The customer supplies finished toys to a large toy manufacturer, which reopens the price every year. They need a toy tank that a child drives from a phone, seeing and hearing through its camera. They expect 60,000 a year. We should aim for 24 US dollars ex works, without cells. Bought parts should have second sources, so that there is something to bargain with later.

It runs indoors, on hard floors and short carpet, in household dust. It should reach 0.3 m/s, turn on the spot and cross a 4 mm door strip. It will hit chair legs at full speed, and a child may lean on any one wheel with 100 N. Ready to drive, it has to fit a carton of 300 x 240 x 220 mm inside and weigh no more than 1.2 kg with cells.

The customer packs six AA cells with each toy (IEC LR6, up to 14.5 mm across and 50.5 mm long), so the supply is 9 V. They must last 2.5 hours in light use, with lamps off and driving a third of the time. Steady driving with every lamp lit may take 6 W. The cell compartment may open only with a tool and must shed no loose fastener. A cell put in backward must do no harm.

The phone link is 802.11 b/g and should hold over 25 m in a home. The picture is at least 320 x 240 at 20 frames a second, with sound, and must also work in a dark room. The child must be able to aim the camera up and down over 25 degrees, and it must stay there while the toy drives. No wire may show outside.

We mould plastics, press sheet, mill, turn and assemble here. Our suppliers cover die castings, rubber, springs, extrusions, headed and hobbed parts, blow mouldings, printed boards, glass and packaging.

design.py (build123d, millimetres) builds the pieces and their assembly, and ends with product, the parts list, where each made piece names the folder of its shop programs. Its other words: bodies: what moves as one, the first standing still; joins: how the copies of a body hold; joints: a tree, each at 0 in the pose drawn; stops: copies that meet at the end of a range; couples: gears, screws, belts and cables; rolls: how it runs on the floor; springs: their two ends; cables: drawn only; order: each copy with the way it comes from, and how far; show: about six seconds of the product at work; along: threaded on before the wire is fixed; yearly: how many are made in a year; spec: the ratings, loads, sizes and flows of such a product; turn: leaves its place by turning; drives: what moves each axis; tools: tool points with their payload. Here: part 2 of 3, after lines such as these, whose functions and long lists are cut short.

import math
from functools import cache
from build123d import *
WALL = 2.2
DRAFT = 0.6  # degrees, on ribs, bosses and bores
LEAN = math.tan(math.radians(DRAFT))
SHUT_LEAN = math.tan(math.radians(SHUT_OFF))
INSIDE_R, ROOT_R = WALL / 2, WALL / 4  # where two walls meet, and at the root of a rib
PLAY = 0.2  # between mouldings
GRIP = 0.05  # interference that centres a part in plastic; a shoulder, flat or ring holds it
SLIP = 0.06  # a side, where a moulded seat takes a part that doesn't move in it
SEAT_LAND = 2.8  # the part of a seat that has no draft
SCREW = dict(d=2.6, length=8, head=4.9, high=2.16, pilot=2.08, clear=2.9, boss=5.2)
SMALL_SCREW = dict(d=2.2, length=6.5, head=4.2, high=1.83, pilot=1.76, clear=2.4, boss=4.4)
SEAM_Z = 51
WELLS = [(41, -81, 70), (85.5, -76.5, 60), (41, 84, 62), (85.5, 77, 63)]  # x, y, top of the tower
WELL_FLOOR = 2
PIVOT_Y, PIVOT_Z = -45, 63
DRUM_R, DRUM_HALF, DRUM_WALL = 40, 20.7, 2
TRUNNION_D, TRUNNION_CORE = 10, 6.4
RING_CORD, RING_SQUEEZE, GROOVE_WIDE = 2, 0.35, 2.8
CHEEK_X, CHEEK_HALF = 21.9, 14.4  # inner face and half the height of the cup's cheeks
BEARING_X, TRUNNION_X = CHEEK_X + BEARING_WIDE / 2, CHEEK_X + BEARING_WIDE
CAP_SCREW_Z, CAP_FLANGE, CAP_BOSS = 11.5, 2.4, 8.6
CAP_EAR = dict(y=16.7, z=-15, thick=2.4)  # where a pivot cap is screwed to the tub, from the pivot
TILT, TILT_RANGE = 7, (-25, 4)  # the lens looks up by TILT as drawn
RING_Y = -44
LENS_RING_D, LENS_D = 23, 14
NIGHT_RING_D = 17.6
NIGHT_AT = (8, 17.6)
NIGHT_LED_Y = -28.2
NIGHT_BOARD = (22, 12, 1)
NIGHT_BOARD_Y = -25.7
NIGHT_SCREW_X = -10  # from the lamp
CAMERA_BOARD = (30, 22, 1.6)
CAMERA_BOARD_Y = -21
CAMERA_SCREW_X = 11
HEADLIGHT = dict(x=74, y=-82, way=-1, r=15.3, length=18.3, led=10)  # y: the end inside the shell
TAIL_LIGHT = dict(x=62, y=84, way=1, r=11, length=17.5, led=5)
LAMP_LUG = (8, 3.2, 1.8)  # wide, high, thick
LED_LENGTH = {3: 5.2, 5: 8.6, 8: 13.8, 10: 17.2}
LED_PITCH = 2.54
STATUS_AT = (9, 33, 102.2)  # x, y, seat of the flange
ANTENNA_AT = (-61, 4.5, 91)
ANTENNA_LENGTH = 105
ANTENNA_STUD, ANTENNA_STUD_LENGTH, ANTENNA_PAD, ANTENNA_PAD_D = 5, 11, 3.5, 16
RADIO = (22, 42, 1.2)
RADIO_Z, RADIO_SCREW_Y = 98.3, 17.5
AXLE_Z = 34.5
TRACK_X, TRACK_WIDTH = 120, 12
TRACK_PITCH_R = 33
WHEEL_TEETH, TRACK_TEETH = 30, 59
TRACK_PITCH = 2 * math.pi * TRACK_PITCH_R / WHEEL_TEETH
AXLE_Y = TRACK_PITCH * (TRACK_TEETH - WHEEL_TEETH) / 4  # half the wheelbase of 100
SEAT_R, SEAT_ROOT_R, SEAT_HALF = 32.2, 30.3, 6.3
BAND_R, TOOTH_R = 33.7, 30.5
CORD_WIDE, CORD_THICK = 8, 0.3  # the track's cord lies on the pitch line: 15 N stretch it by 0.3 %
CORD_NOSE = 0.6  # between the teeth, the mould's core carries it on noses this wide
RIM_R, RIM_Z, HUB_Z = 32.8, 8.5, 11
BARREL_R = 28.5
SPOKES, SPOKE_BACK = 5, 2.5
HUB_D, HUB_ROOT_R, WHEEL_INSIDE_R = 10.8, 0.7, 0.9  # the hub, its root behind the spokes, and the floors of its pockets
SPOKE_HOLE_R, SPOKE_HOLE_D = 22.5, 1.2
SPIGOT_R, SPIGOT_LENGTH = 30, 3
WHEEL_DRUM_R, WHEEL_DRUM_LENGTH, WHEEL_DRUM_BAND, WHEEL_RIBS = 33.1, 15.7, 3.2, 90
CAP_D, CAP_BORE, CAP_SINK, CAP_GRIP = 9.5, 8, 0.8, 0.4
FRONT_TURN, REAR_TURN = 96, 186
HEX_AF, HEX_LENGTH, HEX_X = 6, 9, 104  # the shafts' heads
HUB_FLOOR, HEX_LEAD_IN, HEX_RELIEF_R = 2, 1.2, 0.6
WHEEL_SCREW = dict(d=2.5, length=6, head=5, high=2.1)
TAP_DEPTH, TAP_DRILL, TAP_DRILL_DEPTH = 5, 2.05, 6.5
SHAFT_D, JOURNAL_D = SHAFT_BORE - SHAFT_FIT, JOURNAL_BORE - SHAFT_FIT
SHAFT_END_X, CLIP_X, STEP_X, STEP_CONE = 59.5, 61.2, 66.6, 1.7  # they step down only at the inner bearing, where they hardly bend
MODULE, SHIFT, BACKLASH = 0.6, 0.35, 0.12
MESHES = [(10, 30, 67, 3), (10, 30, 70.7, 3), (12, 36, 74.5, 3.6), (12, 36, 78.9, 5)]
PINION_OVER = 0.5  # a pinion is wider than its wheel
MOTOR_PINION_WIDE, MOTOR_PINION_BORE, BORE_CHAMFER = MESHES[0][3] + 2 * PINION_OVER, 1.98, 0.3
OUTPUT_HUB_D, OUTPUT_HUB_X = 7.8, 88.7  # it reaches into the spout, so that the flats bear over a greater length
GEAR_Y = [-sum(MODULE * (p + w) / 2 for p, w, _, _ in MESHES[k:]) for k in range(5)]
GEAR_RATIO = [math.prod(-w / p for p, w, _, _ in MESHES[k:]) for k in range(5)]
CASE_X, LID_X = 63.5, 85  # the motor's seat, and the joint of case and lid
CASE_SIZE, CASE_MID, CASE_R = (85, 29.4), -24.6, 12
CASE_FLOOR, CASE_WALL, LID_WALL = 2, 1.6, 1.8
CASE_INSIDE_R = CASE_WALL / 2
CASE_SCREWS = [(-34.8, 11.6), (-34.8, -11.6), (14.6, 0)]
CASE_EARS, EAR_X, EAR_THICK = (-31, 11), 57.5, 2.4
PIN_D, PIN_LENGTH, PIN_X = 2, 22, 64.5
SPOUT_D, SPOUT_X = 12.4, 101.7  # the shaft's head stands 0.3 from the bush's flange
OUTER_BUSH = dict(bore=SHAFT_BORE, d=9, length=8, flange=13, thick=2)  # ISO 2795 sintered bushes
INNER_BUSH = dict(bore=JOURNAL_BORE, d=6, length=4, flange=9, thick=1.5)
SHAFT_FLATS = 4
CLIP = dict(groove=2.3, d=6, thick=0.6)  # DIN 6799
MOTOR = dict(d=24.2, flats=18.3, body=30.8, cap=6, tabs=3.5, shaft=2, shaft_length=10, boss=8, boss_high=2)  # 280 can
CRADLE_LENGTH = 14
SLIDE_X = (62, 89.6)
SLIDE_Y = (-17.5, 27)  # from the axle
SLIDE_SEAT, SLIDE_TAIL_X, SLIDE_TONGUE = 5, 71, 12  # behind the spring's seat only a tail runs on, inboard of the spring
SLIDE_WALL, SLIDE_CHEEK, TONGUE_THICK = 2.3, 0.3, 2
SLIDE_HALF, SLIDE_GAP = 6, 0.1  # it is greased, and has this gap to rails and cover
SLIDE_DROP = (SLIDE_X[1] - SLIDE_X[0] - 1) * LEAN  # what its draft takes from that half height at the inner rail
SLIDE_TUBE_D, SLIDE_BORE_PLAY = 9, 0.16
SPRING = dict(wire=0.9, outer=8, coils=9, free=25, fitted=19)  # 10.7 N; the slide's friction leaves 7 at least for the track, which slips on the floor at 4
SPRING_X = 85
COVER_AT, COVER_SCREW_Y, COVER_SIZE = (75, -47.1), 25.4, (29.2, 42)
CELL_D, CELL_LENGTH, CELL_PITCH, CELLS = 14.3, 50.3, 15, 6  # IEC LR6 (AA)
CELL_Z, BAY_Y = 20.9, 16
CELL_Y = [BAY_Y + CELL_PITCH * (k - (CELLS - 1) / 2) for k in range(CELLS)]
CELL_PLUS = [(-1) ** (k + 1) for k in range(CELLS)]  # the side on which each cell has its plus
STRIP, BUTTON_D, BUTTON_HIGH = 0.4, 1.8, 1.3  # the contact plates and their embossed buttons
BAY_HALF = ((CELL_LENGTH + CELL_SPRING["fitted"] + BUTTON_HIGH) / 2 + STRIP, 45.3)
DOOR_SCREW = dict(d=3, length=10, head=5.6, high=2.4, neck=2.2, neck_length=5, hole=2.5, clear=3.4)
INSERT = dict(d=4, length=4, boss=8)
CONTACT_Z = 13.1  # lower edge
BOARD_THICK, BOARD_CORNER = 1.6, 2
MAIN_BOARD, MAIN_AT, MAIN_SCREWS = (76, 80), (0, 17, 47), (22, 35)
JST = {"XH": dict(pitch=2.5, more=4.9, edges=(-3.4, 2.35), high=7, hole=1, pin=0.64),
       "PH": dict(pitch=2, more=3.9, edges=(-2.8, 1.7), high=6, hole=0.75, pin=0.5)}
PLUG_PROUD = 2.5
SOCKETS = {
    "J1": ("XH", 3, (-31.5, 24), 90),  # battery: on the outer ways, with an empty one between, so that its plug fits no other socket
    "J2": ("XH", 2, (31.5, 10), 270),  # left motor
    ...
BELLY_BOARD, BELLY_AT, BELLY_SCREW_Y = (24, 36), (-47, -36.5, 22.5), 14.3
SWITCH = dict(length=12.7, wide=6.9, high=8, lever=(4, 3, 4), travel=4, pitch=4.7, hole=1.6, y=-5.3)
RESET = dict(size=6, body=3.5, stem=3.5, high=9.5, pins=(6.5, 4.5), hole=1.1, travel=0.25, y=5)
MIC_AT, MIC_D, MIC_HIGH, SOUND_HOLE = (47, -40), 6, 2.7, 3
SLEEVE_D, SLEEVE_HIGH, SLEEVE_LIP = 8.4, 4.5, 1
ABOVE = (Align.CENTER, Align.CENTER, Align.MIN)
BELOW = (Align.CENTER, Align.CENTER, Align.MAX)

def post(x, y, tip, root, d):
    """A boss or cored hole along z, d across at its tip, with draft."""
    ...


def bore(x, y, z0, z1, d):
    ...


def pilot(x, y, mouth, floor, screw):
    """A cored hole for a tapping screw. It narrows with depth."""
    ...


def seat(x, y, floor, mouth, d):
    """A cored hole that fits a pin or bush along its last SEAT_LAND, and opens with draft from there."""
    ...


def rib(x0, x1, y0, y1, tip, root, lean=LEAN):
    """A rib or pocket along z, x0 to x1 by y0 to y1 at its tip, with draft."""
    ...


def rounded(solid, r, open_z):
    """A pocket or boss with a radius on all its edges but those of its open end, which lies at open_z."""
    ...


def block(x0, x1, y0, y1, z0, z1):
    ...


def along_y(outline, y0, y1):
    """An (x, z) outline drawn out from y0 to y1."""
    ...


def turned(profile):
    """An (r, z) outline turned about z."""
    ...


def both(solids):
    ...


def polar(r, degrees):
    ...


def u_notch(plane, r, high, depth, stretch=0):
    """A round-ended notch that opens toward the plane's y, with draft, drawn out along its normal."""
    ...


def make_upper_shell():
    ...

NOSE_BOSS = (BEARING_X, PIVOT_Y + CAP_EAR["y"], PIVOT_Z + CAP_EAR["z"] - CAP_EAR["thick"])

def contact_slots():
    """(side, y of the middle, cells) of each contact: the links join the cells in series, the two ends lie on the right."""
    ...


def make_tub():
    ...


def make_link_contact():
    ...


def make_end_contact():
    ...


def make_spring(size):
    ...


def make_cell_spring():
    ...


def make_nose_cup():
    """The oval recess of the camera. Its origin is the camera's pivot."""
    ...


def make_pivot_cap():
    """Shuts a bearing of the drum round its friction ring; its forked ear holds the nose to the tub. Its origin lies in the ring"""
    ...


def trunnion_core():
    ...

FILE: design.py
def drum_body(depth):
    """Half a drum about x, open toward +y, depth inside its face."""
    r = DRUM_R - depth
    (y, z), back = polar(r, 100), depth
    outline = Wire([Edge.make_three_point_arc((-30, y, z), (-30, -r, 0), (-30, y, -z)),
                    *Wire.make_polygon([(-30, y, -z), (-30, back, 0.4 - r), (-30, back, r - 0.4), (-30, y, z)], close=False).edges()])
    sides = [(s * (DRUM_HALF - depth + y * LEAN), y, -50) for s, y in ((1, 5), (1, -45), (-1, -45), (-1, 5))]
    return Solid.extrude(Face(outline), (60, 0, 0)) & Solid.extrude(Face(Wire.make_polygon(sides)), (0, 0, 100))


def facing_front(x, z):
    """A plane at the camera's pivot whose normal is the way the lens looks."""
    return Plane((x, 0, z), x_dir=(1, 0, 0), z_dir=(0, -1, 0))


def make_camera_drum():
    """Carries the camera and the night lamp and tilts by hand. Its origin is the pivot, the lens looks to -y."""
    front, lens_r, night_r = -RING_Y, LENS_RING_D / 2, NIGHT_RING_D / 2
    lens, night = facing_front(0, 0), facing_front(*NIGHT_AT)
    flange = -NIGHT_LED_Y + 1
    with BuildPart() as drum:
        add(drum_body(0))
        add(lens * turned([(0, 30), (lens_r + 0.3, 30), (lens_r, front - 0.3), (lens_r - 0.3, front), (0, front)]))
        add(night * turned([(0, 25), (night_r + 0.3, 25), (night_r, front + 0.1), (night_r - 0.3, front + 0.4), (0, front + 0.4)]))
        # inside: the lamp's socket and three bosses
        hollow = drum_body(DRUM_WALL).solid()
        hollow = hollow.fillet(DRUM_WALL / 2, hollow.edges().filter_by_position(Axis.Y, -DRUM_R, 0))
        room = hollow.fuse(night * turned([(0, 20), (night_r - 1.4, 20), (night_r - 1.6, front - 5), (0, front - 5)]))
        bosses = [lens * post(s * CAMERA_SCREW_X, 0, -CAMERA_BOARD_Y, 42, SMALL_SCREW["boss"]) for s in (1, -1)]
        bosses += [night * post(NIGHT_SCREW_X, 0, -NIGHT_BOARD_Y, 42, SMALL_SCREW["boss"]), night * post(0, 0, flange, 42, 10.6)]
        add(room.cut(*bosses), mode=Mode.SUBTRACT)
        # hollow trunnions, each with a collar against the cheek and a lead-in for its ring
        r, inside, collar = TRUNNION_D / 2, DRUM_HALF - DRUM_WALL + PLAY, CHEEK_X - PLAY
        trunnion = [(0, inside), (r + 1.3, inside), (r + 1.3, collar), (r, collar), (r, TRUNNION_X - 1), (r - 0.6, TRUNNION_X), (0, TRUNNION_X)]
        add(both([Plane.YZ * turned(trunnion)]))
        add(both([trunnion_core()]), mode=Mode.SUBTRACT)
        add(lens * turned([(0, 35), (LENS_D / 2 + PLAY, 35), (LENS_D / 2 + PLAY, front - 4.5), (lens_r - 1.3, front), (lens_r - 1.3, front + 0.2), (0, front + 0.2)]), mode=Mode.SUBTRACT)
        add(night * turned([(0, 20), (4.35, 20), (4.05, front - 4), (night_r - 1.4, front + 0.4), (0, front + 0.4)]), mode=Mode.SUBTRACT)
        pilots = [lens * pilot(s * CAMERA_SCREW_X, 0, -CAMERA_BOARD_Y, 9 - CAMERA_BOARD_Y, SMALL_SCREW) for s in (1, -1)]
        add(pilots + [night * pilot(NIGHT_SCREW_X, 0, -NIGHT_BOARD_Y, 6.8 - NIGHT_BOARD_Y, SMALL_SCREW)], mode=Mode.SUBTRACT)
    return drum.part


def lamp_lugs(lamp):
    wide, high, thick = LAMP_LUG
    return [block(-wide / 2, wide / 2, s * (lamp["r"] - 1.2), s * (lamp["r"] + high), 0, thick) for s in (1, -1)]


def make_headlight_bezel():
    """A cone with a raised rim round a 10 mm LED. It looks along z."""
    r, top, led = HEADLIGHT["r"], HEADLIGHT["length"], HEADLIGHT["led"] / 2 + SLIP
    with BuildPart() as bezel:
        with BuildSketch(Plane.XZ):
            with BuildLine():
                Polyline((11, top - 0.3), (10.7, top), (8.9, top), (8.6, top - 0.4), (led + 0.5, top - 5.5), (led, top - 6), (led + 0.13, 1), (led + 1.3, 1),
                         (led + 1.5, top - 7), (9.7, top - 2.6), (r - 2.1, top - 7.4), (r - 1.7, 0), (r, 0), (r - 0.15, top - 7.5))
                ThreePointArc((r - 0.15, top - 7.5), (13.5, top - 3.6), (11, top - 0.3))
            make_face()
        revolve(axis=Axis.Z)
        add(lamp_lugs(HEADLIGHT))
    return bezel.part


def make_tail_lens():
    """A red dome over a 5 mm LED. It looks along z"""
    r, top, led = TAIL_LIGHT["r"], TAIL_LIGHT["length"], TAIL_LIGHT["led"] / 2 + SLIP
    with BuildPart() as lens:
        with BuildSketch(Plane.XZ):
            with BuildLine():
                Polyline((0, top), (0, top - 1.8), (led - 0.1, top - 1.85), (led, top - 5), (led + 0.07, 7), (led + 1.3, 7), (led + 1.45, top - 2),
                         (r - 1.9, top - 3.2), (r - 1.7, 0), (r, 0), (r - 0.17, top - 2))
                TangentArc((0, top), (r - 0.17, top - 2), tangent=(1, 0))
            make_face()
        revolve(axis=Axis.Z)
        add(lamp_lugs(TAIL_LIGHT))
    return lens.part


def make_mic_sleeve():
    """Holds the microphone off the tub"""
    with BuildPart() as sleeve:
        with BuildSketch(Plane.XZ):
            Polygon((SOUND_HOLE / 2 + 0.5, 0), (SLEEVE_D / 2 - 0.4, 0), (SLEEVE_D / 2, 0.6), (SLEEVE_D / 2, SLEEVE_HIGH), (MIC_D / 2 - 0.1, SLEEVE_HIGH),
                    (MIC_D / 2 - 0.1, SLEEVE_LIP), (SOUND_HOLE / 2 + 0.5, SLEEVE_LIP), align=None)
        revolve(axis=Axis.Z)
    return sleeve.part


# ================================================================ wheels and tracks
HUB_END = HEX_X - TRACK_X  # on the wheel's own axis, which counts from the middle of the track
HUB_SEAT = HUB_END + HEX_LENGTH + HUB_FLOOR


def toothed(count, root_r, tip_r, root_wide, tip_wide, z):
    """The outline of a ring of straight teeth, one of them on x."""
    corners = [(root_r, -root_wide), (tip_r, -tip_wide), (tip_r, tip_wide), (root_r, root_wide)]
    return Wire.make_polygon([(*polar(r, 360 * k / count + math.degrees(w / 2 / r)), z) for k in range(count) for r, w in corners])


def spider(z, less):
    """The five spokes as one outline; each flares toward hub and rim."""
    half = 180 / SPOKES
    edges = []
    for k in range(SPOKES):
        def at(x, y, k=k):
            return Vector(x, y, z).rotate(Axis.Z, 360 * k / SPOKES)

        def crotch(side):
            r, angle = math.hypot(10.9, 5.8 - less), math.degrees(math.atan2(5.8 - less, 10.9))
            return polar(r, angle if side > 0 else 2 * half - angle)

        edges += [Edge.make_three_point_arc(at(10.9, less - 5.8), at(21, less - 3.7), at(31.5, less - 4.6)),
                  Edge.make_line(at(31.5, less - 4.6), at(31.5, 4.6 - less)),
                  Edge.make_three_point_arc(at(31.5, 4.6 - less), at(21, 3.7 - less), at(10.9, 5.8 - less)),
                  Edge.make_three_point_arc(at(*crotch(1)), at(*polar(11.6 - less, half)), at(*crotch(-1)))]
    return Wire(edges)


def spoke_slot(start, end, tip, root):
    """A slot along a spoke, with draft."""
    with BuildPart() as slot:
        with BuildSketch(Plane.XY.offset(tip)):
            with Locations(((start + end) / 2, 0)):
                SlotOverall(end - start, 2.8)
        extrude(amount=root - tip, taper=-1)
    return slot.part


def spoke_flare():
    """Toward the hub a spoke's two blades part, and the floor between them rises to the hub's face."""
    corners = [(9.5, 3.9, HUB_Z), (21, 1.5, HUB_Z - 2.6)]
    rims = [Wire.make_polygon([(r + g * (k or -1), s * (half + g), z + up) for s in (1, -1) for k, (r, half, z) in list(enumerate(corners))[::s]])
            for up, g in ((0, 0), (4, 0.3))]
    return Solid.make_loft(rims, ruled=True)


def hub_cores():
    """The hub is cored from behind, between the spokes"""
    pins = [post(*polar(8.2, 360 * (k + 0.5) / SPOKES), HUB_Z - 2.2, SPOKE_BACK - 1, 3.4) for k in range(SPOKES)]
    return [pin.fillet(WHEEL_INSIDE_R, pin.edges().group_by(Axis.Z)[-1]) for pin in pins]


def make_wheel():
    """The outer half of a wheel: five split spokes, rim, toothed seat and hub. z points outboard."""
    inner = -SEAT_HALF - SPIGOT_LENGTH
    with BuildPart() as face:
        with BuildSketch(Plane.XZ):
            with BuildLine():
                Polyline((6, HUB_Z), (0, HUB_Z), (0, SPOKE_BACK), (SEAT_ROOT_R - 1, SPOKE_BACK), (SEAT_ROOT_R - 0.5, SEAT_HALF + 0.5), (RIM_R - 1.3, RIM_Z - 0.1))
                RadiusArc((RIM_R - 1.3, RIM_Z - 0.1), (6, HUB_Z), -150)
            make_face()
        revolve(axis=Axis.Z)
        add(Solid.make_loft([spider(SPOKE_BACK - 1, -0.1), spider(HUB_Z + 1, 0.1)], ruled=True), mode=Mode.INTERSECT)
        with PolarLocations(0, SPOKES):
            add([spoke_slot(8, 20, SPOKE_BACK - 1, HUB_Z + 1), spoke_slot(16, 34, SPOKE_BACK + 2.8, HUB_Z + 1), spoke_flare()], mode=Mode.SUBTRACT)
            add(bore(SPOKE_HOLE_R, 0, SPOKE_BACK - 1, HUB_Z, SPOKE_HOLE_D), mode=Mode.SUBTRACT)
    with BuildPart() as wheel:
        add(Solid.make_loft([toothed(WHEEL_TEETH, SEAT_ROOT_R - g, SEAT_R + 0.05 - g, 3.8 - 2 * g, 2.7 - 2 * g, z)
                             for z, g in ((-SEAT_HALF, 2 * SEAT_HALF * LEAN), (SEAT_HALF, 0))], ruled=True))
        with BuildSketch(Plane.XZ):
            Polygon((0, inner), (SPIGOT_R - 0.3, inner), (SPIGOT_R, inner + 0.3), (SPIGOT_R, SEAT_HALF), (RIM_R, SEAT_HALF), (RIM_R - 0.1, RIM_Z - 0.7),
                    (RIM_R - 0.8, RIM_Z), (0, RIM_Z), align=None)
        revolve(axis=Axis.Z)
        with BuildSketch(Plane.XZ):
            Polygon((0, inner), (BARREL_R + 0.1, inner), (BARREL_R - 0.15, SPOKE_BACK), (BARREL_R, SEAT_HALF - 1), (RIM_R - 1.9, RIM_Z), (0, RIM_Z), align=None)
        revolve(axis=Axis.Z, mode=Mode.SUBTRACT)
        add([face.part, post(0, 0, HUB_END, SPOKE_BACK + 1, HUB_D)])
        hub_root = wheel.edges().filter_by(GeomType.CIRCLE).filter_by(lambda e: abs(e.center().Z - SPOKE_BACK) < 0.01 and abs(e.radius - HUB_D / 2) < 0.5)
        fillet(hub_root, HUB_ROOT_R)
        with BuildSketch(Plane.XZ) as well:  # the screw's well and the cap's seat
            Polygon((0, HUB_END), (1.35, HUB_END), (1.35, HUB_SEAT), (CAP_BORE / 2 - 0.3, HUB_SEAT), (CAP_BORE / 2, HUB_Z - 3.4), (CAP_BORE / 2, HUB_Z - CAP_SINK),
                    (CAP_D / 2 + 0.05, HUB_Z - CAP_SINK), (CAP_D / 2 + 0.15, HUB_Z), (0, HUB_Z), align=None)
            fillet(well.vertices().sort_by_distance((CAP_BORE / 2, 0, HUB_SEAT))[0], WHEEL_INSIDE_R)
        revolve(axis=Axis.Z, mode=Mode.SUBTRACT)
        with BuildSketch(Plane.XY.offset(HUB_END + HEX_LENGTH)):  # socket for the shaft's hexagon
            RegularPolygon(HEX_AF / 2 + SLIP, 6, major_radius=False)
        extrude(amount=-HEX_LENGTH, taper=-DRAFT, mode=Mode.SUBTRACT)
        with PolarLocations(HEX_AF / 2 + 0.1, 6):  # round reliefs in its corners
            add(post(0, 0, HUB_END + HEX_LENGTH, HUB_END, 2 * HEX_RELIEF_R), mode=Mode.SUBTRACT)
        with Locations((0, 0, HUB_END)):  # its lead-in also draws the idler back against its spring
            Cone(HEX_AF / 2 + HEX_LEAD_IN, HEX_AF / 2, 2 * HEX_LEAD_IN, align=ABOVE, mode=Mode.SUBTRACT)
        add(hub_cores(), mode=Mode.SUBTRACT)
        add(bore(*polar(7.5, 180 / SPOKES), HUB_Z - 3, HUB_Z + 1, 1.8), mode=Mode.SUBTRACT)
    return wheel.part


def make_wheel_drum():
    """The inner half of a wheel: the track's second flange and a band of fine ribs. It ends at z = 0, against the teeth."""
    r, end, band = WHEEL_DRUM_R, -WHEEL_DRUM_LENGTH, -WHEEL_DRUM_BAND
    with BuildPart() as drum:
        add(Solid.make_loft([toothed(WHEEL_RIBS, r - 0.55 - g, r - 0.05 - g, 1.7 - g, 1.2 - g, z) for z, g in ((end, 0.25), (band, 0))], ruled=True))
        with BuildSketch(Plane.XZ):
            Polygon((0, band), (r, band), (r + 0.05, -0.5), (r - 0.4, 0), (0, 0), align=None)
        revolve(axis=Axis.Z)
        with BuildSketch(Plane.XZ):
            Polygon((0, end), (r - 2.1, end), (r - 2.3, 0.2 - SPIGOT_LENGTH), (SPIGOT_R + PLAY / 2, 0.2 - SPIGOT_LENGTH), (SPIGOT_R + PLAY / 2, 0), (0, 0), align=None)
        revolve(axis=Axis.Z, mode=Mode.SUBTRACT)
    return drum.part


def make_hub_cap():
    """A soft plug over the wheel's screw. A ring on its skirt grips the well"""
    r, ring = (CAP_BORE + GRIP) / 2, (CAP_BORE + CAP_GRIP) / 2
    with BuildPart() as cap:
        with BuildSketch(Plane.XZ):
            Polygon((0, 0), (r - 1.3, 0), (r - 1.2, -2.8), (r - 0.2, -2.8), (ring, -1.9), (ring, -1.3), (r, -0.9), (r, 0),
                    (CAP_D / 2, 0), (CAP_D / 2, 1.3), (0, 1.3), align=None)
        revolve(axis=Axis.Z)
        fillet(cap.edges().group_by(Axis.Z)[-1], 0.5)
    return cap.part


def on_track(k):
    """The place of the track's k-th tooth, counted from the rear: x points out of the loop, from the wheel's axis."""
    run, arc, straight = k * TRACK_PITCH, math.pi * TRACK_PITCH_R, 2 * AXLE_Y
    run, side = (run, 1) if run <= arc + straight else (2 * (arc + straight) - run, -1)
    along = min(max(run - arc / 2, 0), straight)
    return Location((AXLE_Y - along, 0), side * math.degrees((run - along) / TRACK_PITCH_R))


def make_track_cord():
    """An endless tape of open weave, through which the rubber is pressed"""
    with BuildPart() as cord:
        with BuildSketch():
            SlotCenterToCenter(2 * AXLE_Y, 2 * TRACK_PITCH_R + CORD_THICK)
            SlotCenterToCenter(2 * AXLE_Y, 2 * TRACK_PITCH_R - CORD_THICK, mode=Mode.SUBTRACT)
        extrude(amount=CORD_WIDE / 2, both=True)
    return cord.part

def make_track():
    """An endless band with teeth inside and tread bars outside, moulded round its cord."""
    inner = SEAT_R - 0.03
    with BuildPart() as track:
        with BuildSketch():
            SlotCenterToCenter(2 * AXLE_Y, 2 * BAND_R)
            SlotCenterToCenter(2 * AXLE_Y, 2 * inner, mode=Mode.SUBTRACT)
            with Locations(*[on_track(k) for k in range(TRACK_TEETH)]):
                Polygon((TOOTH_R, -1.1), (inner + 0.2, -1.85), (inner + 0.2, 1.85), (TOOTH_R, 1.1), align=None)
            with Locations(*[on_track(k + 0.5) for k in range(TRACK_TEETH)]):
                Polygon((BAND_R - 0.3, -2), (AXLE_Z, -1.5), (AXLE_Z, 1.5), (BAND_R - 0.3, 2), align=None)
        extrude(amount=TRACK_WIDTH / 2, both=True)
        with BuildSketch(Plane.XY.offset(CORD_WIDE / 2 - 1)):
            with Locations(*[on_track(k + 0.5) * Pos(inner, 0) for k in range(TRACK_TEETH)]):
                Rectangle(2, CORD_NOSE)
            SlotCenterToCenter(2 * AXLE_Y, 2 * TRACK_PITCH_R - CORD_THICK, mode=Mode.INTERSECT)
        extrude(amount=-TRACK_WIDTH, mode=Mode.SUBTRACT)
        add(make_track_cord(), mode=Mode.SUBTRACT)
    return track.part


def shaft_profile():
    """(r, z) of a shaft from its tip to under its head, which lies at z = 0."""
    r, journal, end, step = SHAFT_D / 2, JOURNAL_D / 2, SHAFT_END_X - HEX_X, STEP_X - HEX_X
    return [(0, end), (journal - 0.3, end), (journal, end + 0.3), (journal, step), (r, step + STEP_CONE), (r, -0.2), (r + 0.2, 0)]


def head_profile():
    """(r, z) of the head before it is trimmed to a hexagon."""
    r = HEX_AF / math.sqrt(3)
    return [(r - 0.3, 0), (r, 0.3), (r, HEX_LENGTH - 0.6), (r - 0.6, HEX_LENGTH), (0, HEX_LENGTH)]


def clip_groove():
    return CLIP_X - HEX_X - 0.025, CLIP_X - HEX_X + CLIP["thick"] + 0.025


def flats_span():
    return STEP_X - HEX_X, OUTPUT_HUB_X - HEX_X


def make_shaft(flats=None):
    """A headed steel shaft: a hexagon for the wheel with a tapped hole for its screw, and a groove for a DIN 6799 clip"""
    with BuildPart() as shaft:
        with BuildSketch(Plane.XZ):
            Polygon(*shaft_profile(), *head_profile(), align=None)
        revolve(axis=Axis.Z)
        with BuildSketch():
            Circle(HEX_AF)
            RegularPolygon(HEX_AF / 2, 6, major_radius=False, mode=Mode.SUBTRACT)
        extrude(amount=HEX_LENGTH, mode=Mode.SUBTRACT)
        add(bore(0, 0, *clip_groove(), SHAFT_D) - bore(0, 0, *clip_groove(), CLIP["groove"]), mode=Mode.SUBTRACT)
        if flats:  # two flats drive the output gear
            add([block(-3, 3, s * SHAFT_FLATS / 2, s * 3, *flats) for s in (1, -1)], mode=Mode.SUBTRACT)
        deep, drill, tap = HEX_LENGTH - TAP_DRILL_DEPTH, TAP_DRILL / 2, WHEEL_SCREW["d"] / 2
        with BuildSketch(Plane.XZ):
            Polygon((0, deep - 0.6 * drill), (drill, deep), (drill, HEX_LENGTH - TAP_DEPTH), (tap, HEX_LENGTH - TAP_DEPTH), (tap, HEX_LENGTH), (0, HEX_LENGTH), align=None)
        revolve(axis=Axis.Z, mode=Mode.SUBTRACT)
    return shaft.part


def make_drive_shaft():
    return make_shaft(flats_span())


def make_idler_axle():
    return make_shaft()


def slide_step():
    """The room over the slide's tail. The spring's seat lies between two cheeks that lean by SHUT_OFF and run into the tail with a radius"""
    tail, top = SLIDE_TAIL_X - SPRING_X, SLIDE_X[1] - SPRING_X + 1
    cheek, half = SLIDE_SEAT + SLIDE_CHEEK, SPRING["outer"] / 2 + PLAY
    room = along_y([(cheek, top), (cheek + (top - tail) * SHUT_LEAN, tail), (60, tail), (60, top)], -30, 30)
    room = room.fillet(INSIDE_R, [room.edges().filter_by(Axis.Y).group_by(Axis.Z)[0].sort_by(Axis.X)[0]])
    return room.fuse(rib(SLIDE_SEAT + 0.15, SLIDE_Y[1], -half, half, tail, top))


def slide_window():
    """Runs through the slide's tail, and narrows by SHUT_OFF from there to the spring's tongue"""
    inner, tail, under = SLIDE_X[0] - SPRING_X, SLIDE_TAIL_X - SPRING_X, -TONGUE_THICK / 2
    with BuildPart() as window:
        for z, less in ((inner, (inner - tail) * LEAN), (tail, 0), (under, (under - tail) * SHUT_LEAN)):
            seat_x = SLIDE_SEAT - (under - z) * LEAN
            with BuildSketch(Plane.XY.offset(z)) as outline:
                with Locations((seat_x, 0)):
                    Rectangle(SLIDE_Y[1] - SLIDE_WALL - less - seat_x, 2 * (SLIDE_HALF - SLIDE_WALL - less), align=(Align.MIN, Align.CENTER))
                fillet(outline.vertices().group_by(Axis.X)[-1], INSIDE_R)
        loft(ruled=True)
    return window.part


def slide_bore():
    """From the seat of the inner bush it narrows to the outer bearing"""
    inner, mouth = CASE_X - SPRING_X, HEX_X - SPRING_X - 0.3
    bush, r = (INNER_BUSH["d"] - GRIP) / 2, (SHAFT_D + SLIDE_BORE_PLAY) / 2
    return turned([(0, inner), (bush, inner), (bush, inner + SEAT_LAND), (r, mouth - SEAT_LAND), (r, mouth), (0, mouth)])


def make_idler_slide():
    """Runs in the tub's pocket, with the axle's bearings, a long tail and a tongue for the spring. z = 0 is the spring's axis"""
    (y0, y1), (inner, outer) = SLIDE_Y, (x - SPRING_X for x in SLIDE_X)
    web, tongue, tip = (inner + outer) / 2, SPRING["outer"] / 2 - SPRING["wire"] - 0.3, SLIDE_SEAT + SLIDE_TONGUE
    with BuildPart() as slide:
        with BuildSketch(Plane.XY.offset(outer)):
            with Locations(((y0 + y1) / 2, 0)):
                RectangleRounded(y1 - y0 + 0.3, 2 * SLIDE_HALF, 1)
        extrude(amount=inner - outer, taper=DRAFT)
        add(slide_step(), mode=Mode.SUBTRACT)
        add(slide_window(), mode=Mode.SUBTRACT)
        for way, end in ((1, outer), (-1, inner)):  # cored from both sides, to a web
            pocket = rib(y0 + SLIDE_WALL, -SLIDE_TUBE_D / 2 - 0.3, 2.4 - SLIDE_HALF, SLIDE_HALF - 2.4, web + way, end)
            add(rounded(pocket, INSIDE_R, end), mode=Mode.SUBTRACT)
        add(post(0, 0, HEX_X - SPRING_X - 0.3, outer, SLIDE_TUBE_D - 0.3))
        with BuildSketch():
            Polygon((SLIDE_SEAT - 1, -tongue), (tip - 1.5, -tongue), (tip, 1 - tongue), (tip, tongue - 1), (tip - 1.5, tongue), (SLIDE_SEAT - 1, tongue), align=None)
        extrude(amount=TONGUE_THICK / 2, both=True)
        add([slide_bore(), block(-SLIDE_HALF, SLIDE_HALF, -10, 10, inner, inner + INNER_BUSH["thick"])], mode=Mode.SUBTRACT)
    return slide.part


def make_slide_cover():
    """Shuts a slide's pocket; a runner under its inner edge follows the slide's draft. Its origin lies between the screws"""
    half, long = (size / 2 for size in COVER_SIZE)
    runner = SLIDE_X[0] - COVER_AT[0]
    with BuildPart() as cover:
        with BuildSketch():
            RectangleRounded(*COVER_SIZE, 2)
            SlotCenterToCenter(2 * COVER_SCREW_Y, SCREW["boss"] + 2, rotation=90)
        extrude(amount=WALL)
        add([rib(1 - half, half - 1, y - 0.6, y + 0.6, WALL + 2.8, 1) for y in (-15, 0, 15)] + [rib(-0.6, 0.6, 0.5 - long, long - 0.5, WALL + 2.8, 1)])
        add(block(runner + 0.2, runner + 1.8, 1 - long, long - 1, -SLIDE_DROP, 1))
        with GridLocations(1, 2 * COVER_SCREW_Y, 1, 2):
            Cylinder(SCREW["clear"] / 2, 3 * WALL, mode=Mode.SUBTRACT)
    return cover.part


def make_tension_spring():
    return make_spring(SPRING)


# ================================================================ gearbox
def tip_radius(teeth, pinion):
    return MODULE * (teeth / 2 + 1 + (SHIFT - 0.1 if pinion else -SHIFT))


def gear_face(teeth, pinion):
    """Involute teeth, 20 degrees. A pinion has a tooth on x and is shifted out; a wheel has a gap there and is shifted in."""
    angle, shift = math.radians(20), SHIFT if pinion else -SHIFT
    pitch = MODULE * teeth / 2
    base, root, tip = pitch * math.cos(angle), pitch - MODULE * (1.25 - shift), tip_radius(teeth, pinion)

    def half(r):
        roll = math.acos(base / max(r, base))
        thick = math.pi / 2 + 2 * shift * math.tan(angle) - BACKLASH / 2 / MODULE
        return math.degrees(thick / teeth + math.tan(angle) - angle - math.tan(roll) + roll)

    start, edges = max(base, root), []
    for k in range(teeth):
        middle = 360 * (k + 0.5 * (not pinion)) / teeth
        for side in (-1, 1):
            edges.append(Edge.make_three_point_arc(*[polar(r, middle + side * half(r)) for r in (start, (start + tip) / 2, tip)]))
            if root < start:
                edges.append(Edge.make_line(*[polar(r, middle + side * half(r)) for r in (root, start)]))
        edges.append(Edge.make_line(polar(tip, middle - half(tip)), polar(tip, middle + half(tip))))
        edges.append(Edge.make_line(polar(root, middle + half(root)), polar(root, middle + 360 / teeth - half(root))))
    return Face(Wire(edges))


def pinion_end(k):
    """x of the outer face of the pinion of mesh k."""
    return MESHES[k][2] + MESHES[k][3] + PINION_OVER


def make_motor_pinion():
    """Brass, sized 0.02 under the motor's smooth shaft. Its chamfered end goes on first."""
    with BuildPart() as pinion:
        extrude(gear_face(MESHES[0][0], True), amount=MOTOR_PINION_WIDE, dir=(0, 0, 1))
        Cylinder(MOTOR_PINION_BORE / 2, 20, mode=Mode.SUBTRACT)
        chamfer(pinion.edges().filter_by(GeomType.CIRCLE).filter_by(lambda e: e.is_closed).sort_by(Axis.Z)[0], BORE_CHAMFER)
    return pinion.part


def make_compound_gear(k):
    """The wheel of mesh k with the pinion of the next."""
    _, teeth, x, wide = MESHES[k]
    with BuildPart() as gear:
        extrude(gear_face(teeth, False), amount=wide, dir=(0, 0, 1))
        extrude(Pos(0, 0, wide) * gear_face(MESHES[k + 1][0], True), amount=pinion_end(k + 1) - x - wide, dir=(0, 0, 1))
        with BuildSketch():  # the wheel is cored to an even web
            Circle(MODULE * teeth / 2 - 2.6)
            Circle(2.7, mode=Mode.SUBTRACT)
        extrude(amount=wide - 1.8, mode=Mode.SUBTRACT)
        Cylinder((PIN_D + 0.15) / 2, 40, mode=Mode.SUBTRACT)
        chamfer(gear.edges().filter_by(GeomType.CIRCLE).filter_by(lambda e: e.is_closed and e.radius < PIN_D), BORE_CHAMFER)
    return gear.part


def make_first_gear():
    return make_compound_gear(0)


def make_second_gear():
    return make_compound_gear(1)


def make_third_gear():
    return make_compound_gear(2)


def make_output_gear():
    """Sits on the shaft's flats, between their shoulder and a rib in the case."""
    _, teeth, x, wide = MESHES[-1]
    with BuildPart() as gear:
        extrude(gear_face(teeth, False), amount=wide, dir=(0, 0, 1))
        add(post(0, 0, OUTPUT_HUB_X - x, wide, OUTPUT_HUB_D))
        with BuildSketch():
            Circle(MODULE * teeth / 2 - 2.8)
            Circle(SHAFT_D / 2 + 2.3, mode=Mode.SUBTRACT)
        extrude(amount=wide - 2.2, mode=Mode.SUBTRACT)
        with BuildSketch(Plane.XY.offset(wide)) as hole:
            Circle((SHAFT_D - GRIP) / 2)
            Rectangle(SHAFT_D, SHAFT_FLATS - GRIP, mode=Mode.INTERSECT)
        extrude(amount=-wide, mode=Mode.SUBTRACT)
        extrude(hole.sketch, amount=OUTPUT_HUB_X - x - wide, taper=-DRAFT, mode=Mode.SUBTRACT)
    return gear.part


def case_outline(less):
    with BuildSketch() as outline:
        with Locations((CASE_MID, 0)):
            RectangleRounded(CASE_SIZE[0] - 2 * less, CASE_SIZE[1] - 2 * less, CASE_R - less)
    return outline.sketch


def can_outline(more):
    with BuildSketch() as outline:
        Circle(MOTOR["d"] / 2 + more)
        Rectangle(2 * MOTOR["d"], MOTOR["flats"] + 2 * more, mode=Mode.INTERSECT)
    return outline.sketch


def make_gear_case():
    """The inner half of a gearbox, the same left and right. z points outboard from the motor's seat, on the drive shaft's axis."""
    deep, pin_end = LID_X - CASE_X, PIN_X - CASE_X - 0.1
    with BuildPart() as case:
        extrude(Pos(0, 0, deep) * case_outline(0), amount=-deep, taper=DRAFT)
        fillet(case.edges().group_by(Axis.Z)[0], CASE_INSIDE_R + CASE_WALL)
        extrude(Pos(GEAR_Y[0], 0, CASE_FLOOR) * can_outline(1.7), amount=-CASE_FLOOR - CRADLE_LENGTH, taper=DRAFT)  # the motor's cradle
        extrude(Pos(GEAR_Y[0], 0) * can_outline(PLAY / 2), amount=-CRADLE_LENGTH, taper=-DRAFT, mode=Mode.SUBTRACT)
        fillet(case.edges(Select.LAST).group_by(Axis.Z)[-1], CASE_INSIDE_R)
        extrude(Pos(0, 0, deep) * case_outline(CASE_WALL), amount=CASE_FLOOR - deep, taper=DRAFT, mode=Mode.SUBTRACT)
        fillet(case.edges(Select.LAST).group_by(Axis.Z)[0], CASE_INSIDE_R)
        add([post(x, y, deep, CASE_FLOOR - 0.2, SCREW["boss"] - 0.2) for x, y in CASE_SCREWS])
        add([post(GEAR_Y[k + 1], 0, MESHES[k][2] - CASE_X - PLAY, 1, 4.1) for k in range(3)])
        add(post(0, 0, INNER_BUSH["length"] - INNER_BUSH["thick"], 1, INNER_BUSH["d"] + 3))
        add(rib(3.3, 8, -0.6, 0.6, MESHES[-1][2] - CASE_X - 0.3, 1))  # keeps the output gear from walking inward
        for y in CASE_EARS:  # forked ears for the screws into the tub
            add(rib(y - 4.5, y + 4.5, -EAR_THICK / 2 + 0.05, EAR_THICK / 2 - 0.05, EAR_X - CASE_X - 3.5, 0.5))
            add(u_notch(Plane((y, -3, EAR_X - CASE_X), x_dir=(1, 0, 0), z_dir=(0, 1, 0)), SCREW["clear"] / 2, 5, 6), mode=Mode.SUBTRACT)
        holes = [pilot(x, y, deep, deep - 11, SCREW) for x, y in CASE_SCREWS] + [seat(y, 0, pin_end, deep, PIN_D - 0.03) for y in GEAR_Y[1:4]]
        holes += [post(x, y, deep - 12.4, 0, 2.2) for x, y in CASE_SCREWS[:2]]  # two bosses are cored from behind
        add(holes + [bore(GEAR_Y[0], 0, 0, CASE_FLOOR, MOTOR["boss"] + 2 * SLIP), bore(0, 0, 0, deep, INNER_BUSH["d"] - GRIP)], mode=Mode.SUBTRACT)
    return case.part


def make_gear_lid():
    """The outer half of a gearbox, with the spout that carries the wheel's bush. z points outboard from the joint."""
    spout, pin_end = SPOUT_X - LID_X, PIN_X + PIN_LENGTH - LID_X + 0.3
    with BuildPart() as lid:
        extrude(case_outline(0), amount=LID_WALL)
        with BuildSketch():  # a lip locates it in the case
            add(case_outline(CASE_WALL + 0.1))
            add(case_outline(CASE_WALL + 1.1), mode=Mode.SUBTRACT)
            with Locations(*CASE_SCREWS):
                Circle(SCREW["boss"] / 2 + 0.6, mode=Mode.SUBTRACT)
            with Locations((0, 0), (GEAR_Y[3], 0)):
                Rectangle(15, CASE_SIZE[1], mode=Mode.SUBTRACT)
        extrude(amount=-1.5)
        add([post(GEAR_Y[k + 1], 0, pinion_end(k + 1) - LID_X + PLAY, 1, 4.4) for k in range(3)])
        add([post(y, 0, pin_end + 1.2, 1, 4.6) for y in GEAR_Y[1:4]] + [post(0, 0, spout, 1, SPOUT_D)])
        holes = [bore(x, y, -1, 3, SCREW["clear"]) for x, y in CASE_SCREWS] + [seat(y, 0, pin_end, -15, PIN_D + 2 * SLIP) for y in GEAR_Y[1:4]]
        add(holes, mode=Mode.SUBTRACT)
        floor = spout - OUTER_BUSH["length"] + OUTER_BUSH["thick"]
        with BuildSketch(Plane.XZ):
            r = (OUTER_BUSH["d"] - GRIP) / 2
            Polygon((0, 0), (OUTPUT_HUB_D / 2 + 0.35, 0), (r, floor), (r, floor + SEAT_LAND), (r + 0.04, spout - 0.4), (r + 0.4, spout), (0, spout), align=None)
        revolve(axis=Axis.Z, mode=Mode.SUBTRACT)
    return lid.part


# ================================================================ boards
def pin_xs(series, ways):
    return [JST[series]["pitch"] * (k - (ways - 1) / 2) for k in range(ways)]


def socket_place(ref):
    return Location(SOCKETS[ref][2], SOCKETS[ref][3])


def make_board(size, thick, holes):
    with BuildPart() as board:
        with BuildSketch():
            RectangleRounded(*size, BOARD_CORNER)
            for x, y, d in holes:
                with Locations((x, y)):
                    Circle(d / 2, mode=Mode.SUBTRACT)
        extrude(amount=thick)
    return board.part


MAIN_HOLES = [(i * MAIN_SCREWS[0], k * MAIN_SCREWS[1], SCREW["clear"]) for i in (1, -1) for k in (1, -1)]
BELLY_HOLES = [(0, s * BELLY_SCREW_Y, SCREW["clear"]) for s in (1, -1)]
NIGHT_OFFSET = -3  # of the night lamp's board from its LED
NIGHT_HOLES = [(NIGHT_SCREW_X - NIGHT_OFFSET, 0, SMALL_SCREW["clear"])]
# Where leads are soldered in: middle of the row, count, pitch, hole
POWER_PADS, SERVICE_PADS = ((-9.3, -9), 2, 4, 1.3), ((-9.3, 5), 4, 2.54, 0.8)
NIGHT_SOCKET_X = 8.3  # a two-way PH header on the back of the night lamp's board
NIGHT_SOCKET_PINS = ((NIGHT_SOCKET_X, 0), 2, JST["PH"]["pitch"], JST["PH"]["hole"])
SWITCH_PINS = [(k * SWITCH["pitch"], SWITCH["y"], SWITCH["hole"]) for k in (-1, 0, 1)]
RESET_PINS = [(i * RESET["pins"][0] / 2, RESET["y"] + k * RESET["pins"][1] / 2, RESET["hole"]) for k in (1, -1) for i in (1, -1)]
NIGHT_PINS = [(s * LED_PITCH / 2 - NIGHT_OFFSET, 0, 0.9) for s in (1, -1)]


def lead_holes(at, count, pitch, hole):
    return [(at[0], at[1] + pitch * (k - (count - 1) / 2), hole) for k in range(count)]


def make_main_board():
    pins = [(*tuple((socket_place(ref) * Pos(x, 0)).position)[:2], JST[series]["hole"]) for ref, (series, ways, _, _) in SOCKETS.items() for x in pin_xs(series, ways)]
    return make_board(MAIN_BOARD, BOARD_THICK, MAIN_HOLES + pins)


def make_belly_board():
    return make_board(BELLY_BOARD, BOARD_THICK, BELLY_HOLES + SWITCH_PINS + RESET_PINS + lead_holes(*POWER_PADS) + lead_holes(*SERVICE_PADS))


def make_night_board():
    return make_board(NIGHT_BOARD[:2], NIGHT_BOARD[2], NIGHT_HOLES + NIGHT_PINS + lead_holes(*NIGHT_SOCKET_PINS))


# ================================================================ bought parts
def make_screw(size, pointed=True):
    """Pan head, cross recess; the shank points to -z."""
    r, head, high, end = size["d"] / 2, size["head"] / 2, size["high"], -size["length"]
    tip = [(0.2 * r, end), (r, end + 1.6 * r)] if pointed else [(r - 0.3, end), (r, end + 0.3)]
    with BuildPart() as screw:
        with BuildSketch(Plane.XZ):
            Polygon((0, end), *tip, (r, 0), (head, 0), (head, 0.55 * high), (0.88 * head, 0.82 * high), (0.65 * head, high), (0, high), align=None)
        revolve(axis=Axis.Z)
        with BuildSketch(Plane.XY.offset(high)):
            Rectangle(1.1 * head, 0.55)
            Rectangle(0.55, 1.1 * head)
        extrude(amount=-high / 2, mode=Mode.SUBTRACT)
    return screw.part


def make_door_screw():
    """A captive screw: its shank is necked between head and thread."""
    neck = -DOOR_SCREW["neck_length"]
    with BuildPart() as screw:
        add(make_screw(DOOR_SCREW, pointed=False))
        add(bore(0, 0, neck, 0, DOOR_SCREW["head"]) - bore(0, 0, neck, 0, DOOR_SCREW["neck"]), mode=Mode.SUBTRACT)
    return screw.part


def make_insert():
    with BuildPart() as insert:
        Cylinder(INSERT["d"] / 2, INSERT["length"], align=BELOW)
        Cylinder(DOOR_SCREW["d"] / 2, INSERT["length"], align=BELOW, mode=Mode.SUBTRACT)
    return insert.part


def make_bush(size):
    with BuildPart() as bush:
        with Locations((0, 0, size["thick"])):
            Cylinder(size["d"] / 2, size["length"], align=BELOW)
        Cylinder(size["flange"] / 2, size["thick"], align=ABOVE)
        Cylinder(size["bore"] / 2, 3 * size["length"], mode=Mode.SUBTRACT)
        rims = bush.edges().filter_by(GeomType.CIRCLE).group_by(Axis.Z)
        chamfer(rims[0] + rims[-1], 0.2)
    return bush.part


def make_gear_pin():
    with BuildPart() as pin:
        Cylinder(PIN_D / 2, PIN_LENGTH, align=ABOVE)
        chamfer(pin.edges().filter_by(GeomType.CIRCLE), 0.2)
    return pin.part


def make_clip():
    with BuildPart() as clip:
        with BuildSketch():
            Circle(CLIP["d"] / 2)
            Circle(CLIP["groove"] / 2, mode=Mode.SUBTRACT)
            Rectangle(CLIP["d"], 0.85 * CLIP["groove"], align=(Align.MIN, Align.CENTER), mode=Mode.SUBTRACT)
        extrude(amount=CLIP["thick"])
    return clip.part


def make_motor():
    with BuildPart() as motor:
        extrude(can_outline(0), amount=MOTOR["cap"] - MOTOR["body"])
        fillet(motor.faces().sort_by(Axis.Z)[-1].edges(), 0.9)
        extrude(can_outline(-0.5), amount=-MOTOR["body"])
        Cylinder(MOTOR["boss"] / 2, MOTOR["boss_high"], align=ABOVE)
        Cylinder(MOTOR["shaft"] / 2 + 0.02, 2 * MOTOR["boss_high"] + 2, mode=Mode.SUBTRACT)
        with Locations((0, 0, -MOTOR["body"])):
            Cylinder(MOTOR["boss"] / 2, MOTOR["tabs"] / 2, align=BELOW)  # rear bearing
            with GridLocations(0.66 * MOTOR["d"], 1, 2, 1):
                Box(0.4, 2.4, MOTOR["tabs"], align=BELOW)  # terminals
    return motor.part


def make_motor_shaft():
    with BuildPart() as shaft:
        with Locations((0, 0, MOTOR["shaft_length"])):
            Cylinder(MOTOR["shaft"] / 2, MOTOR["shaft_length"] + MOTOR["boss_high"] + 0.9, align=BELOW)
        chamfer(shaft.edges().group_by(Axis.Z)[-1], 0.2)
    return shaft.part


def make_led(d, legs=4):
    with BuildPart() as led:
        Cylinder(d / 2 + 0.4, 1, align=ABOVE)
        Cylinder(d / 2, LED_LENGTH[d] - d / 2, align=ABOVE)
        with Locations((0, 0, LED_LENGTH[d] - d / 2)):
            Sphere(d / 2, arc_size1=0, align=ABOVE)
        with GridLocations(LED_PITCH, 1, 2, 1):
            Box(0.5, 0.5, legs, align=BELOW)
    return led.part


def make_cell():
    with BuildPart() as cell:
        Cylinder(CELL_D / 2, CELL_LENGTH - 1.2, align=ABOVE)
        fillet(cell.edges().filter_by(GeomType.CIRCLE), 0.5)
        Cylinder(2.55, CELL_LENGTH, align=ABOVE)
    return cell.part


def make_friction_ring():
    with BuildPart() as ring:
        Torus((TRUNNION_D + RING_CORD) / 2, RING_CORD / 2)
    return ring.part


def make_camera():
    """A board camera with an M12 lens; z = 0 is the board's front."""
    wide, high, thick = CAMERA_BOARD
    front = CAMERA_BOARD_Y - RING_Y - 4.6
    with BuildPart() as camera:
        Box(wide, high, thick, align=BELOW)
        with GridLocations(2 * CAMERA_SCREW_X, 1, 2, 1):
            Cylinder(SMALL_SCREW["clear"] / 2, 3 * thick, mode=Mode.SUBTRACT)
        Box(15, 15, 4, align=ABOVE)
        with BuildSketch(Plane.XZ):
            with BuildLine():
                Polyline((0, front - 0.6), (0, 4), (LENS_D / 2, 4), (LENS_D / 2, 11), (6, 11), (6, 13), (LENS_D / 2, 13), (LENS_D / 2, front), (5.4, front),
                         (5.2, front - 0.5), (3.4, front - 1.5), (2.8, front - 1.5))
                RadiusArc((2.8, front - 1.5), (0, front - 0.6), -4.8)
            make_face()
        revolve(axis=Axis.Z)
        with Locations((0, -6, -thick)):
            Box(8, 3.5, 4, align=BELOW)  # the lead's plug
    return camera.part


def make_radio():
    """A USB Wi-Fi module; its screened side and both plugs face -z."""
    with BuildPart() as radio:
        Box(*RADIO, align=BELOW)
        with GridLocations(1, 2 * RADIO_SCREW_Y, 1, 2):
            Cylinder(SCREW["clear"] / 2, 5, mode=Mode.SUBTRACT)
        with Locations((0, -3, -RADIO[2])):
            Box(16, 16, 2, align=BELOW)
        with Locations((5, 10, -RADIO[2])):
            Box(10, 4.5, 6, align=BELOW)
        with Locations((-7, 10, -RADIO[2])):
            Cylinder(1.2, 2.4, align=BELOW)
    return radio.part


def make_antenna():
    """A soft rod antenna on a brass foot with a threaded stud; it bends flat and springs back. z = 0 is its seat."""
    top = ANTENNA_LENGTH
    with BuildPart() as antenna:
        with BuildSketch(Plane.XZ):
            with BuildLine():
                Polyline((0, top), (0, -ANTENNA_STUD_LENGTH), (ANTENNA_STUD / 2, -ANTENNA_STUD_LENGTH), (ANTENNA_STUD / 2, 0), (4.6, 0), (4.6, 42))
                Spline((4.6, 42), (3.7, 68), (2.8, top - 11.5), tangents=((0, 1), (-0.02, 1)))
                Polyline((2.8, top - 11.5), (2.4, top - 11.3), (2.4, top - 10.7), (2.8, top - 10.5), (2.6, top - 2.6))
                RadiusArc((2.6, top - 2.6), (0, top), -2.6)
            make_face()
        revolve(axis=Axis.Z)
    return antenna.part


def make_antenna_nut():
    with BuildPart() as nut:
        with BuildSketch():
            RegularPolygon(4, 6, major_radius=False)
        extrude(amount=4.7)
        add(turned([(0, 4.7), (3.75, 4.7), (3.2, 6.2), (0, 6.2)]))  # holds the locking ring
        Cylinder(ANTENNA_STUD / 2, 15, mode=Mode.SUBTRACT)
    return nut.part


def make_microphone():
    with BuildPart() as capsule:
        Cylinder(MIC_D / 2, MIC_HIGH, align=ABOVE)
        fillet(capsule.edges().filter_by(GeomType.CIRCLE), 0.2)
        with GridLocations(LED_PITCH, 1, 2, 1):
            Cylinder(0.2, 2, align=BELOW)
    return capsule.part


def make_power_switch():
    with BuildPart() as body:
        Box(SWITCH["length"], SWITCH["wide"], SWITCH["high"], align=ABOVE)
        with Locations((0, 0, SWITCH["high"])):
            Box(SWITCH["lever"][0] + SWITCH["travel"] + 0.2, SWITCH["lever"][1] + 0.2, 2, mode=Mode.SUBTRACT)
        with GridLocations(SWITCH["pitch"], 1, 3, 1):
            Box(1.2, 0.4, 3.2, align=BELOW)
    return body.part


def make_power_lever():
    with BuildPart() as lever:
        with Locations((-SWITCH["travel"] / 2, 0, SWITCH["high"] - 0.95)):
            Box(*SWITCH["lever"][:2], SWITCH["lever"][2] + 0.95, align=ABOVE)
    return lever.part


def make_reset_switch():
    with BuildPart() as body:
        Box(RESET["size"], RESET["size"], RESET["body"], align=ABOVE)
        with Locations((0, 0, RESET["body"])):
            Cylinder(RESET["stem"] / 2 + 0.1, 2.6, mode=Mode.SUBTRACT)
        with Locations((0, 0, 1.3)), GridLocations(*RESET["pins"], 2, 2):
            Box(0.6, 0.7, 4.8, align=BELOW)
    return body.part


def make_reset_button():
    with BuildPart() as button:
        with Locations((0, 0, RESET["high"])):
            Cylinder(RESET["stem"] / 2, RESET["high"] - RESET["body"] + 0.8, align=BELOW)
    return button.part


def plug_room(series, ways):
    size = JST[series]
    half = pin_xs(series, ways)[-1] + size["more"] / 2
    return half - 0.7, size["edges"][0] + 0.7, size["edges"][1] - 0.7


def make_socket(series, ways):
    """A shrouded JST header with a key slot; z = 0 is the board."""
    size, (half, y0, y1) = JST[series], plug_room(series, ways)
    with BuildPart() as socket:
        add(block(-half - 0.7, half + 0.7, *size["edges"], 0, size["high"]))
        add([block(-half, half, y0, y1, 1.8, 9), block(-0.8, 0.8, y1, 4, 3, 9)], mode=Mode.SUBTRACT)
        with Locations(*[(x, 0) for x in pin_xs(series, ways)]):
            Box(size["pin"], size["pin"], 3.2, align=BELOW)
    return socket.part


def make_plug(series, ways):
    """Its crimped housing, as it sits in the header."""
    size, (half, y0, y1) = JST[series], plug_room(series, ways)
    with BuildPart() as plug:
        add(block(-half - 0.01, half + 0.01, y0 - 0.01, y1 + 0.01, 1.8, size["high"] + PLUG_PROUD))
        add([block(-0.7, 0.7, y1, y1 + 0.6, 3.2, size["high"] + 1), block(-half - 0.7, half + 0.7, y0, y1, size["high"] + 1.5, size["high"] + PLUG_PROUD)])
    return plug.part


# ================================================================ places
SIDES = {1: "left", -1: "right"}
CAMERA = Location((0, PIVOT_Y, PIVOT_Z), (-TILT, 0, 0))
LENS, NIGHT = CAMERA * facing_front(0, 0).location, CAMERA * facing_front(*NIGHT_AT).location
NIGHT_BACK = NIGHT * Pos(NIGHT_OFFSET, 0, -NIGHT_BOARD_Y - NIGHT_BOARD[2])
NIGHT_SOCKET = NIGHT_BACK * Location((NIGHT_SOCKET_X, 0), 270) * Rot(180, 0, 0)
MAIN = Location(MAIN_AT)
BELLY = Location((*BELLY_AT[:2], BELLY_AT[2] + BOARD_THICK), (0, 180, 0))  # its parts face down
DOWN = Rot(180, 0, 0)


def on_axle(side, x, y, turn=0):
    """A place at axle height whose z points outboard; the right side is the left turned over."""
    return Plane((side * x, y, AXLE_Z), x_dir=(0, 1, 0), z_dir=(side, 0, 0)).location * Rot(0, 0, turn)


def on_gear(side, k, x):
    """On the k-th shaft of a gearbox, turned as the wheel's angle asks."""
    return on_axle(side, x, AXLE_Y + GEAR_Y[k], REAR_TURN * GEAR_RATIO[k] % 360)


def on_wheels(x):
    return [on_axle(s, x, y, turn) for y, turn in ((AXLE_Y, REAR_TURN), (-AXLE_Y, FRONT_TURN)) for s in SIDES]


def on_lamp(lamp, side):
    return Plane((side * lamp["x"], lamp["y"], SEAM_Z), x_dir=(1, 0, 0), z_dir=(0, lamp["way"], 0)).location


def on_contacts(cells):
    return [Plane((s * BAY_HALF[0], y, CONTACT_Z), x_dir=(0, -s, 0), z_dir=(-s, 0, 0)).location for s, y, n in contact_slots() if n == cells]


def on_cells(gap):
    """Along each cell toward its plus, gap from the plate at its minus."""
    return [Location((-s * (BAY_HALF[0] - STRIP - gap), y, CELL_Z), (0, 90 * s, 0)) for s, y in zip(CELL_PLUS, CELL_Y)]


def on_sockets(series, ways):
    return [MAIN * Pos(0, 0, BOARD_THICK) * socket_place(ref) for ref, kind in SOCKETS.items() if kind[:2] == (series, ways)]


if __name__ == "__main__":
    screw, small_screw, wheel_screw = make_screw(SCREW), make_screw(SMALL_SCREW), make_screw(WHEEL_SCREW, pointed=False)
    wheel, wheel_drum, hub_cap, track = make_wheel(), make_wheel_drum(), make_hub_cap(), make_track()
    cord, pivot_cap, cell_spring = make_track_cord(), make_pivot_cap(), make_cell_spring()
    gear_case, gear_lid, motor, motor_shaft, gear_pin = make_gear_case(), make_gear_lid(), make_motor(), make_motor_shaft(), make_gear_pin()

    pinion, first, second, third, output = make_motor_pinion(), make_first_gear(), make_second_gear(), make_third_gear(), make_output_gear()
    shaft, outer_bush, inner_bush, clip = make_drive_shaft(), make_bush(OUTER_BUSH), make_bush(INNER_BUSH), make_clip()
    axle, slide, spring, cover = make_idler_axle(), make_idler_slide(), make_tension_spring(), make_slide_cover()
    bezel, tail_lens, head_led, tail_led, status_led = make_headlight_bezel(), make_tail_lens(), make_led(10), make_led(5), make_led(3)
    link, end_contact, cell, friction_ring = make_link_contact(), make_end_contact(), make_cell(), make_friction_ring()
    sockets = {kind[:2]: make_socket(*kind[:2]) for kind in SOCKETS.values()}
    plugs = {kind: make_plug(*kind) for kind in sockets}
    on_belly = BELLY * Pos(0, 0, BOARD_THICK)
    on_switch = on_belly * Location((0, SWITCH["y"]), 180)  # it stands off: its lever lies over the middle pin and the free one
    assembly = Compound(children=[
        Location() * make_tub(),  # Tub-1
        Location() * make_upper_shell(),  # Upper shell-1
        *[Pos(s * x, y, top - 1 - WELL_FLOOR) * DOWN * screw for x, y, top in WELLS for s in SIDES],  # Shell screw
        Pos(0, PIVOT_Y, PIVOT_Z) * make_nose_cup(),  # Nose cup-1
        CAMERA * make_camera_drum(),  # Camera drum-1
        *[Location((s * BEARING_X, PIVOT_Y, PIVOT_Z), (0, 90, 0)) * friction_ring for s in SIDES],  # Friction ring
        *[Pos(s * BEARING_X, PIVOT_Y, PIVOT_Z) * pivot_cap for s in SIDES],  # Pivot cap
        *[Location((s * BEARING_X, PIVOT_Y + CAP_FLANGE, PIVOT_Z + k * CAP_SCREW_Z), (-90, 0, 0)) * screw for s in SIDES for k in (1, -1)],  # Pivot screw
        *[Pos(s * NOSE_BOSS[0], NOSE_BOSS[1], NOSE_BOSS[2] + CAP_EAR["thick"]) * screw for s in SIDES],  # Nose screw
        LENS * Pos(0, 0, -CAMERA_BOARD_Y) * make_camera(),  # Camera-1
        *[LENS * Pos(s * CAMERA_SCREW_X, 0, -CAMERA_BOARD_Y - CAMERA_BOARD[2]) * DOWN * small_screw for s in SIDES],  # Camera screw
        NIGHT * Pos(NIGHT_SCREW_X, 0, -NIGHT_BOARD_Y - NIGHT_BOARD[2]) * DOWN * small_screw,  # Camera screw
        NIGHT_BACK * make_night_board(),  # Night lamp board-1
        NIGHT * Pos(0, 0, -NIGHT_LED_Y) * make_led(8),  # Night lamp-1
        *[on_lamp(HEADLIGHT, s) * bezel for s in SIDES],  # Headlight bezel
        *[on_lamp(HEADLIGHT, s) * head_led for s in SIDES],  # Headlight
        *[on_lamp(TAIL_LIGHT, s) * tail_lens for s in SIDES],  # Tail lens
        *[on_lamp(TAIL_LIGHT, s) * Pos(0, 0, 6) * tail_led for s in SIDES],  # Tail lamp
        *[Pos(s * STATUS_AT[0], STATUS_AT[1], STATUS_AT[2] - 1) * status_led for s in SIDES],  # Status lamp
        Pos(*ANTENNA_AT) * make_antenna(),  # Antenna-1
        Pos(*ANTENNA_AT) * Pos(0, 0, -ANTENNA_PAD) * DOWN * make_antenna_nut(),  # Antenna nut-1
        Pos(0, 0, RADIO_Z) * make_radio(),  # Radio module-1
        *[Pos(0, s * RADIO_SCREW_Y, RADIO_Z - RADIO[2]) * DOWN * screw for s in SIDES],  # Radio screw
        *[place * wheel for place in on_wheels(TRACK_X)],  # Wheel
        *[place * wheel_drum for place in on_wheels(TRACK_X - SEAT_HALF)],  # Wheel drum
        *[place * wheel_screw for place in on_wheels(TRACK_X + HUB_SEAT)],  # Wheel screw
        *[place * hub_cap for place in on_wheels(TRACK_X + HUB_Z - CAP_SINK)],  # Hub cap
        *[on_axle(s, TRACK_X, 0) * track for s in SIDES],  # Track
        *[on_axle(s, TRACK_X, 0) * cord for s in SIDES],  # Track cord
        *[on_axle(s, CASE_X, AXLE_Y) * gear_case for s in SIDES],  # Gear case
        *[on_axle(s, LID_X, AXLE_Y) * gear_lid for s in SIDES],  # Gear lid
        *[on_axle(s, LID_X + LID_WALL, AXLE_Y) * Pos(*at) * screw for s in SIDES for at in CASE_SCREWS],  # Lid screw
        *[Pos(s * EAR_X, AXLE_Y + y, AXLE_Z + EAR_THICK / 2) * screw for s in SIDES for y in CASE_EARS],  # Gearbox screw
        *[on_axle(s, CASE_X, AXLE_Y + GEAR_Y[0]) * motor for s in SIDES],  # Motor
        *[on_gear(s, 0, CASE_X) * motor_shaft for s in SIDES],  # Motor shaft
        *[on_gear(s, 0, MESHES[0][2] - PINION_OVER) * pinion for s in SIDES],  # Motor pinion
        *[on_gear(s, 1, MESHES[0][2]) * first for s in SIDES],  # First gear
        *[on_gear(s, 2, MESHES[1][2]) * second for s in SIDES],  # Second gear
        *[on_gear(s, 3, MESHES[2][2]) * third for s in SIDES],  # Third gear
        *[on_gear(s, 4, MESHES[3][2]) * output for s in SIDES],  # Output gear
        *[on_axle(s, PIN_X, AXLE_Y + y) * gear_pin for s in SIDES for y in GEAR_Y[1:4]],  # Gear pin
        *[on_gear(s, 4, HEX_X) * shaft for s in SIDES],  # Drive shaft
        *[on_axle(s, SPOUT_X, AXLE_Y) * outer_bush for s in SIDES],  # Outer bush
        *[on_axle(s, CASE_X, y) * DOWN * inner_bush for y in (AXLE_Y, -AXLE_Y) for s in SIDES],  # Inner bush
        *[on_axle(s, CLIP_X, AXLE_Y, -90 * s) * clip for s in SIDES],  # Shaft clip
        *[on_axle(s, SPRING_X, -AXLE_Y) * slide for s in SIDES],  # Idler slide
        *[on_axle(s, HEX_X, -AXLE_Y, FRONT_TURN) * axle for s in SIDES],  # Idler axle
        *[on_axle(s, CLIP_X, -AXLE_Y, -90 * s) * clip for s in SIDES],  # Axle clip
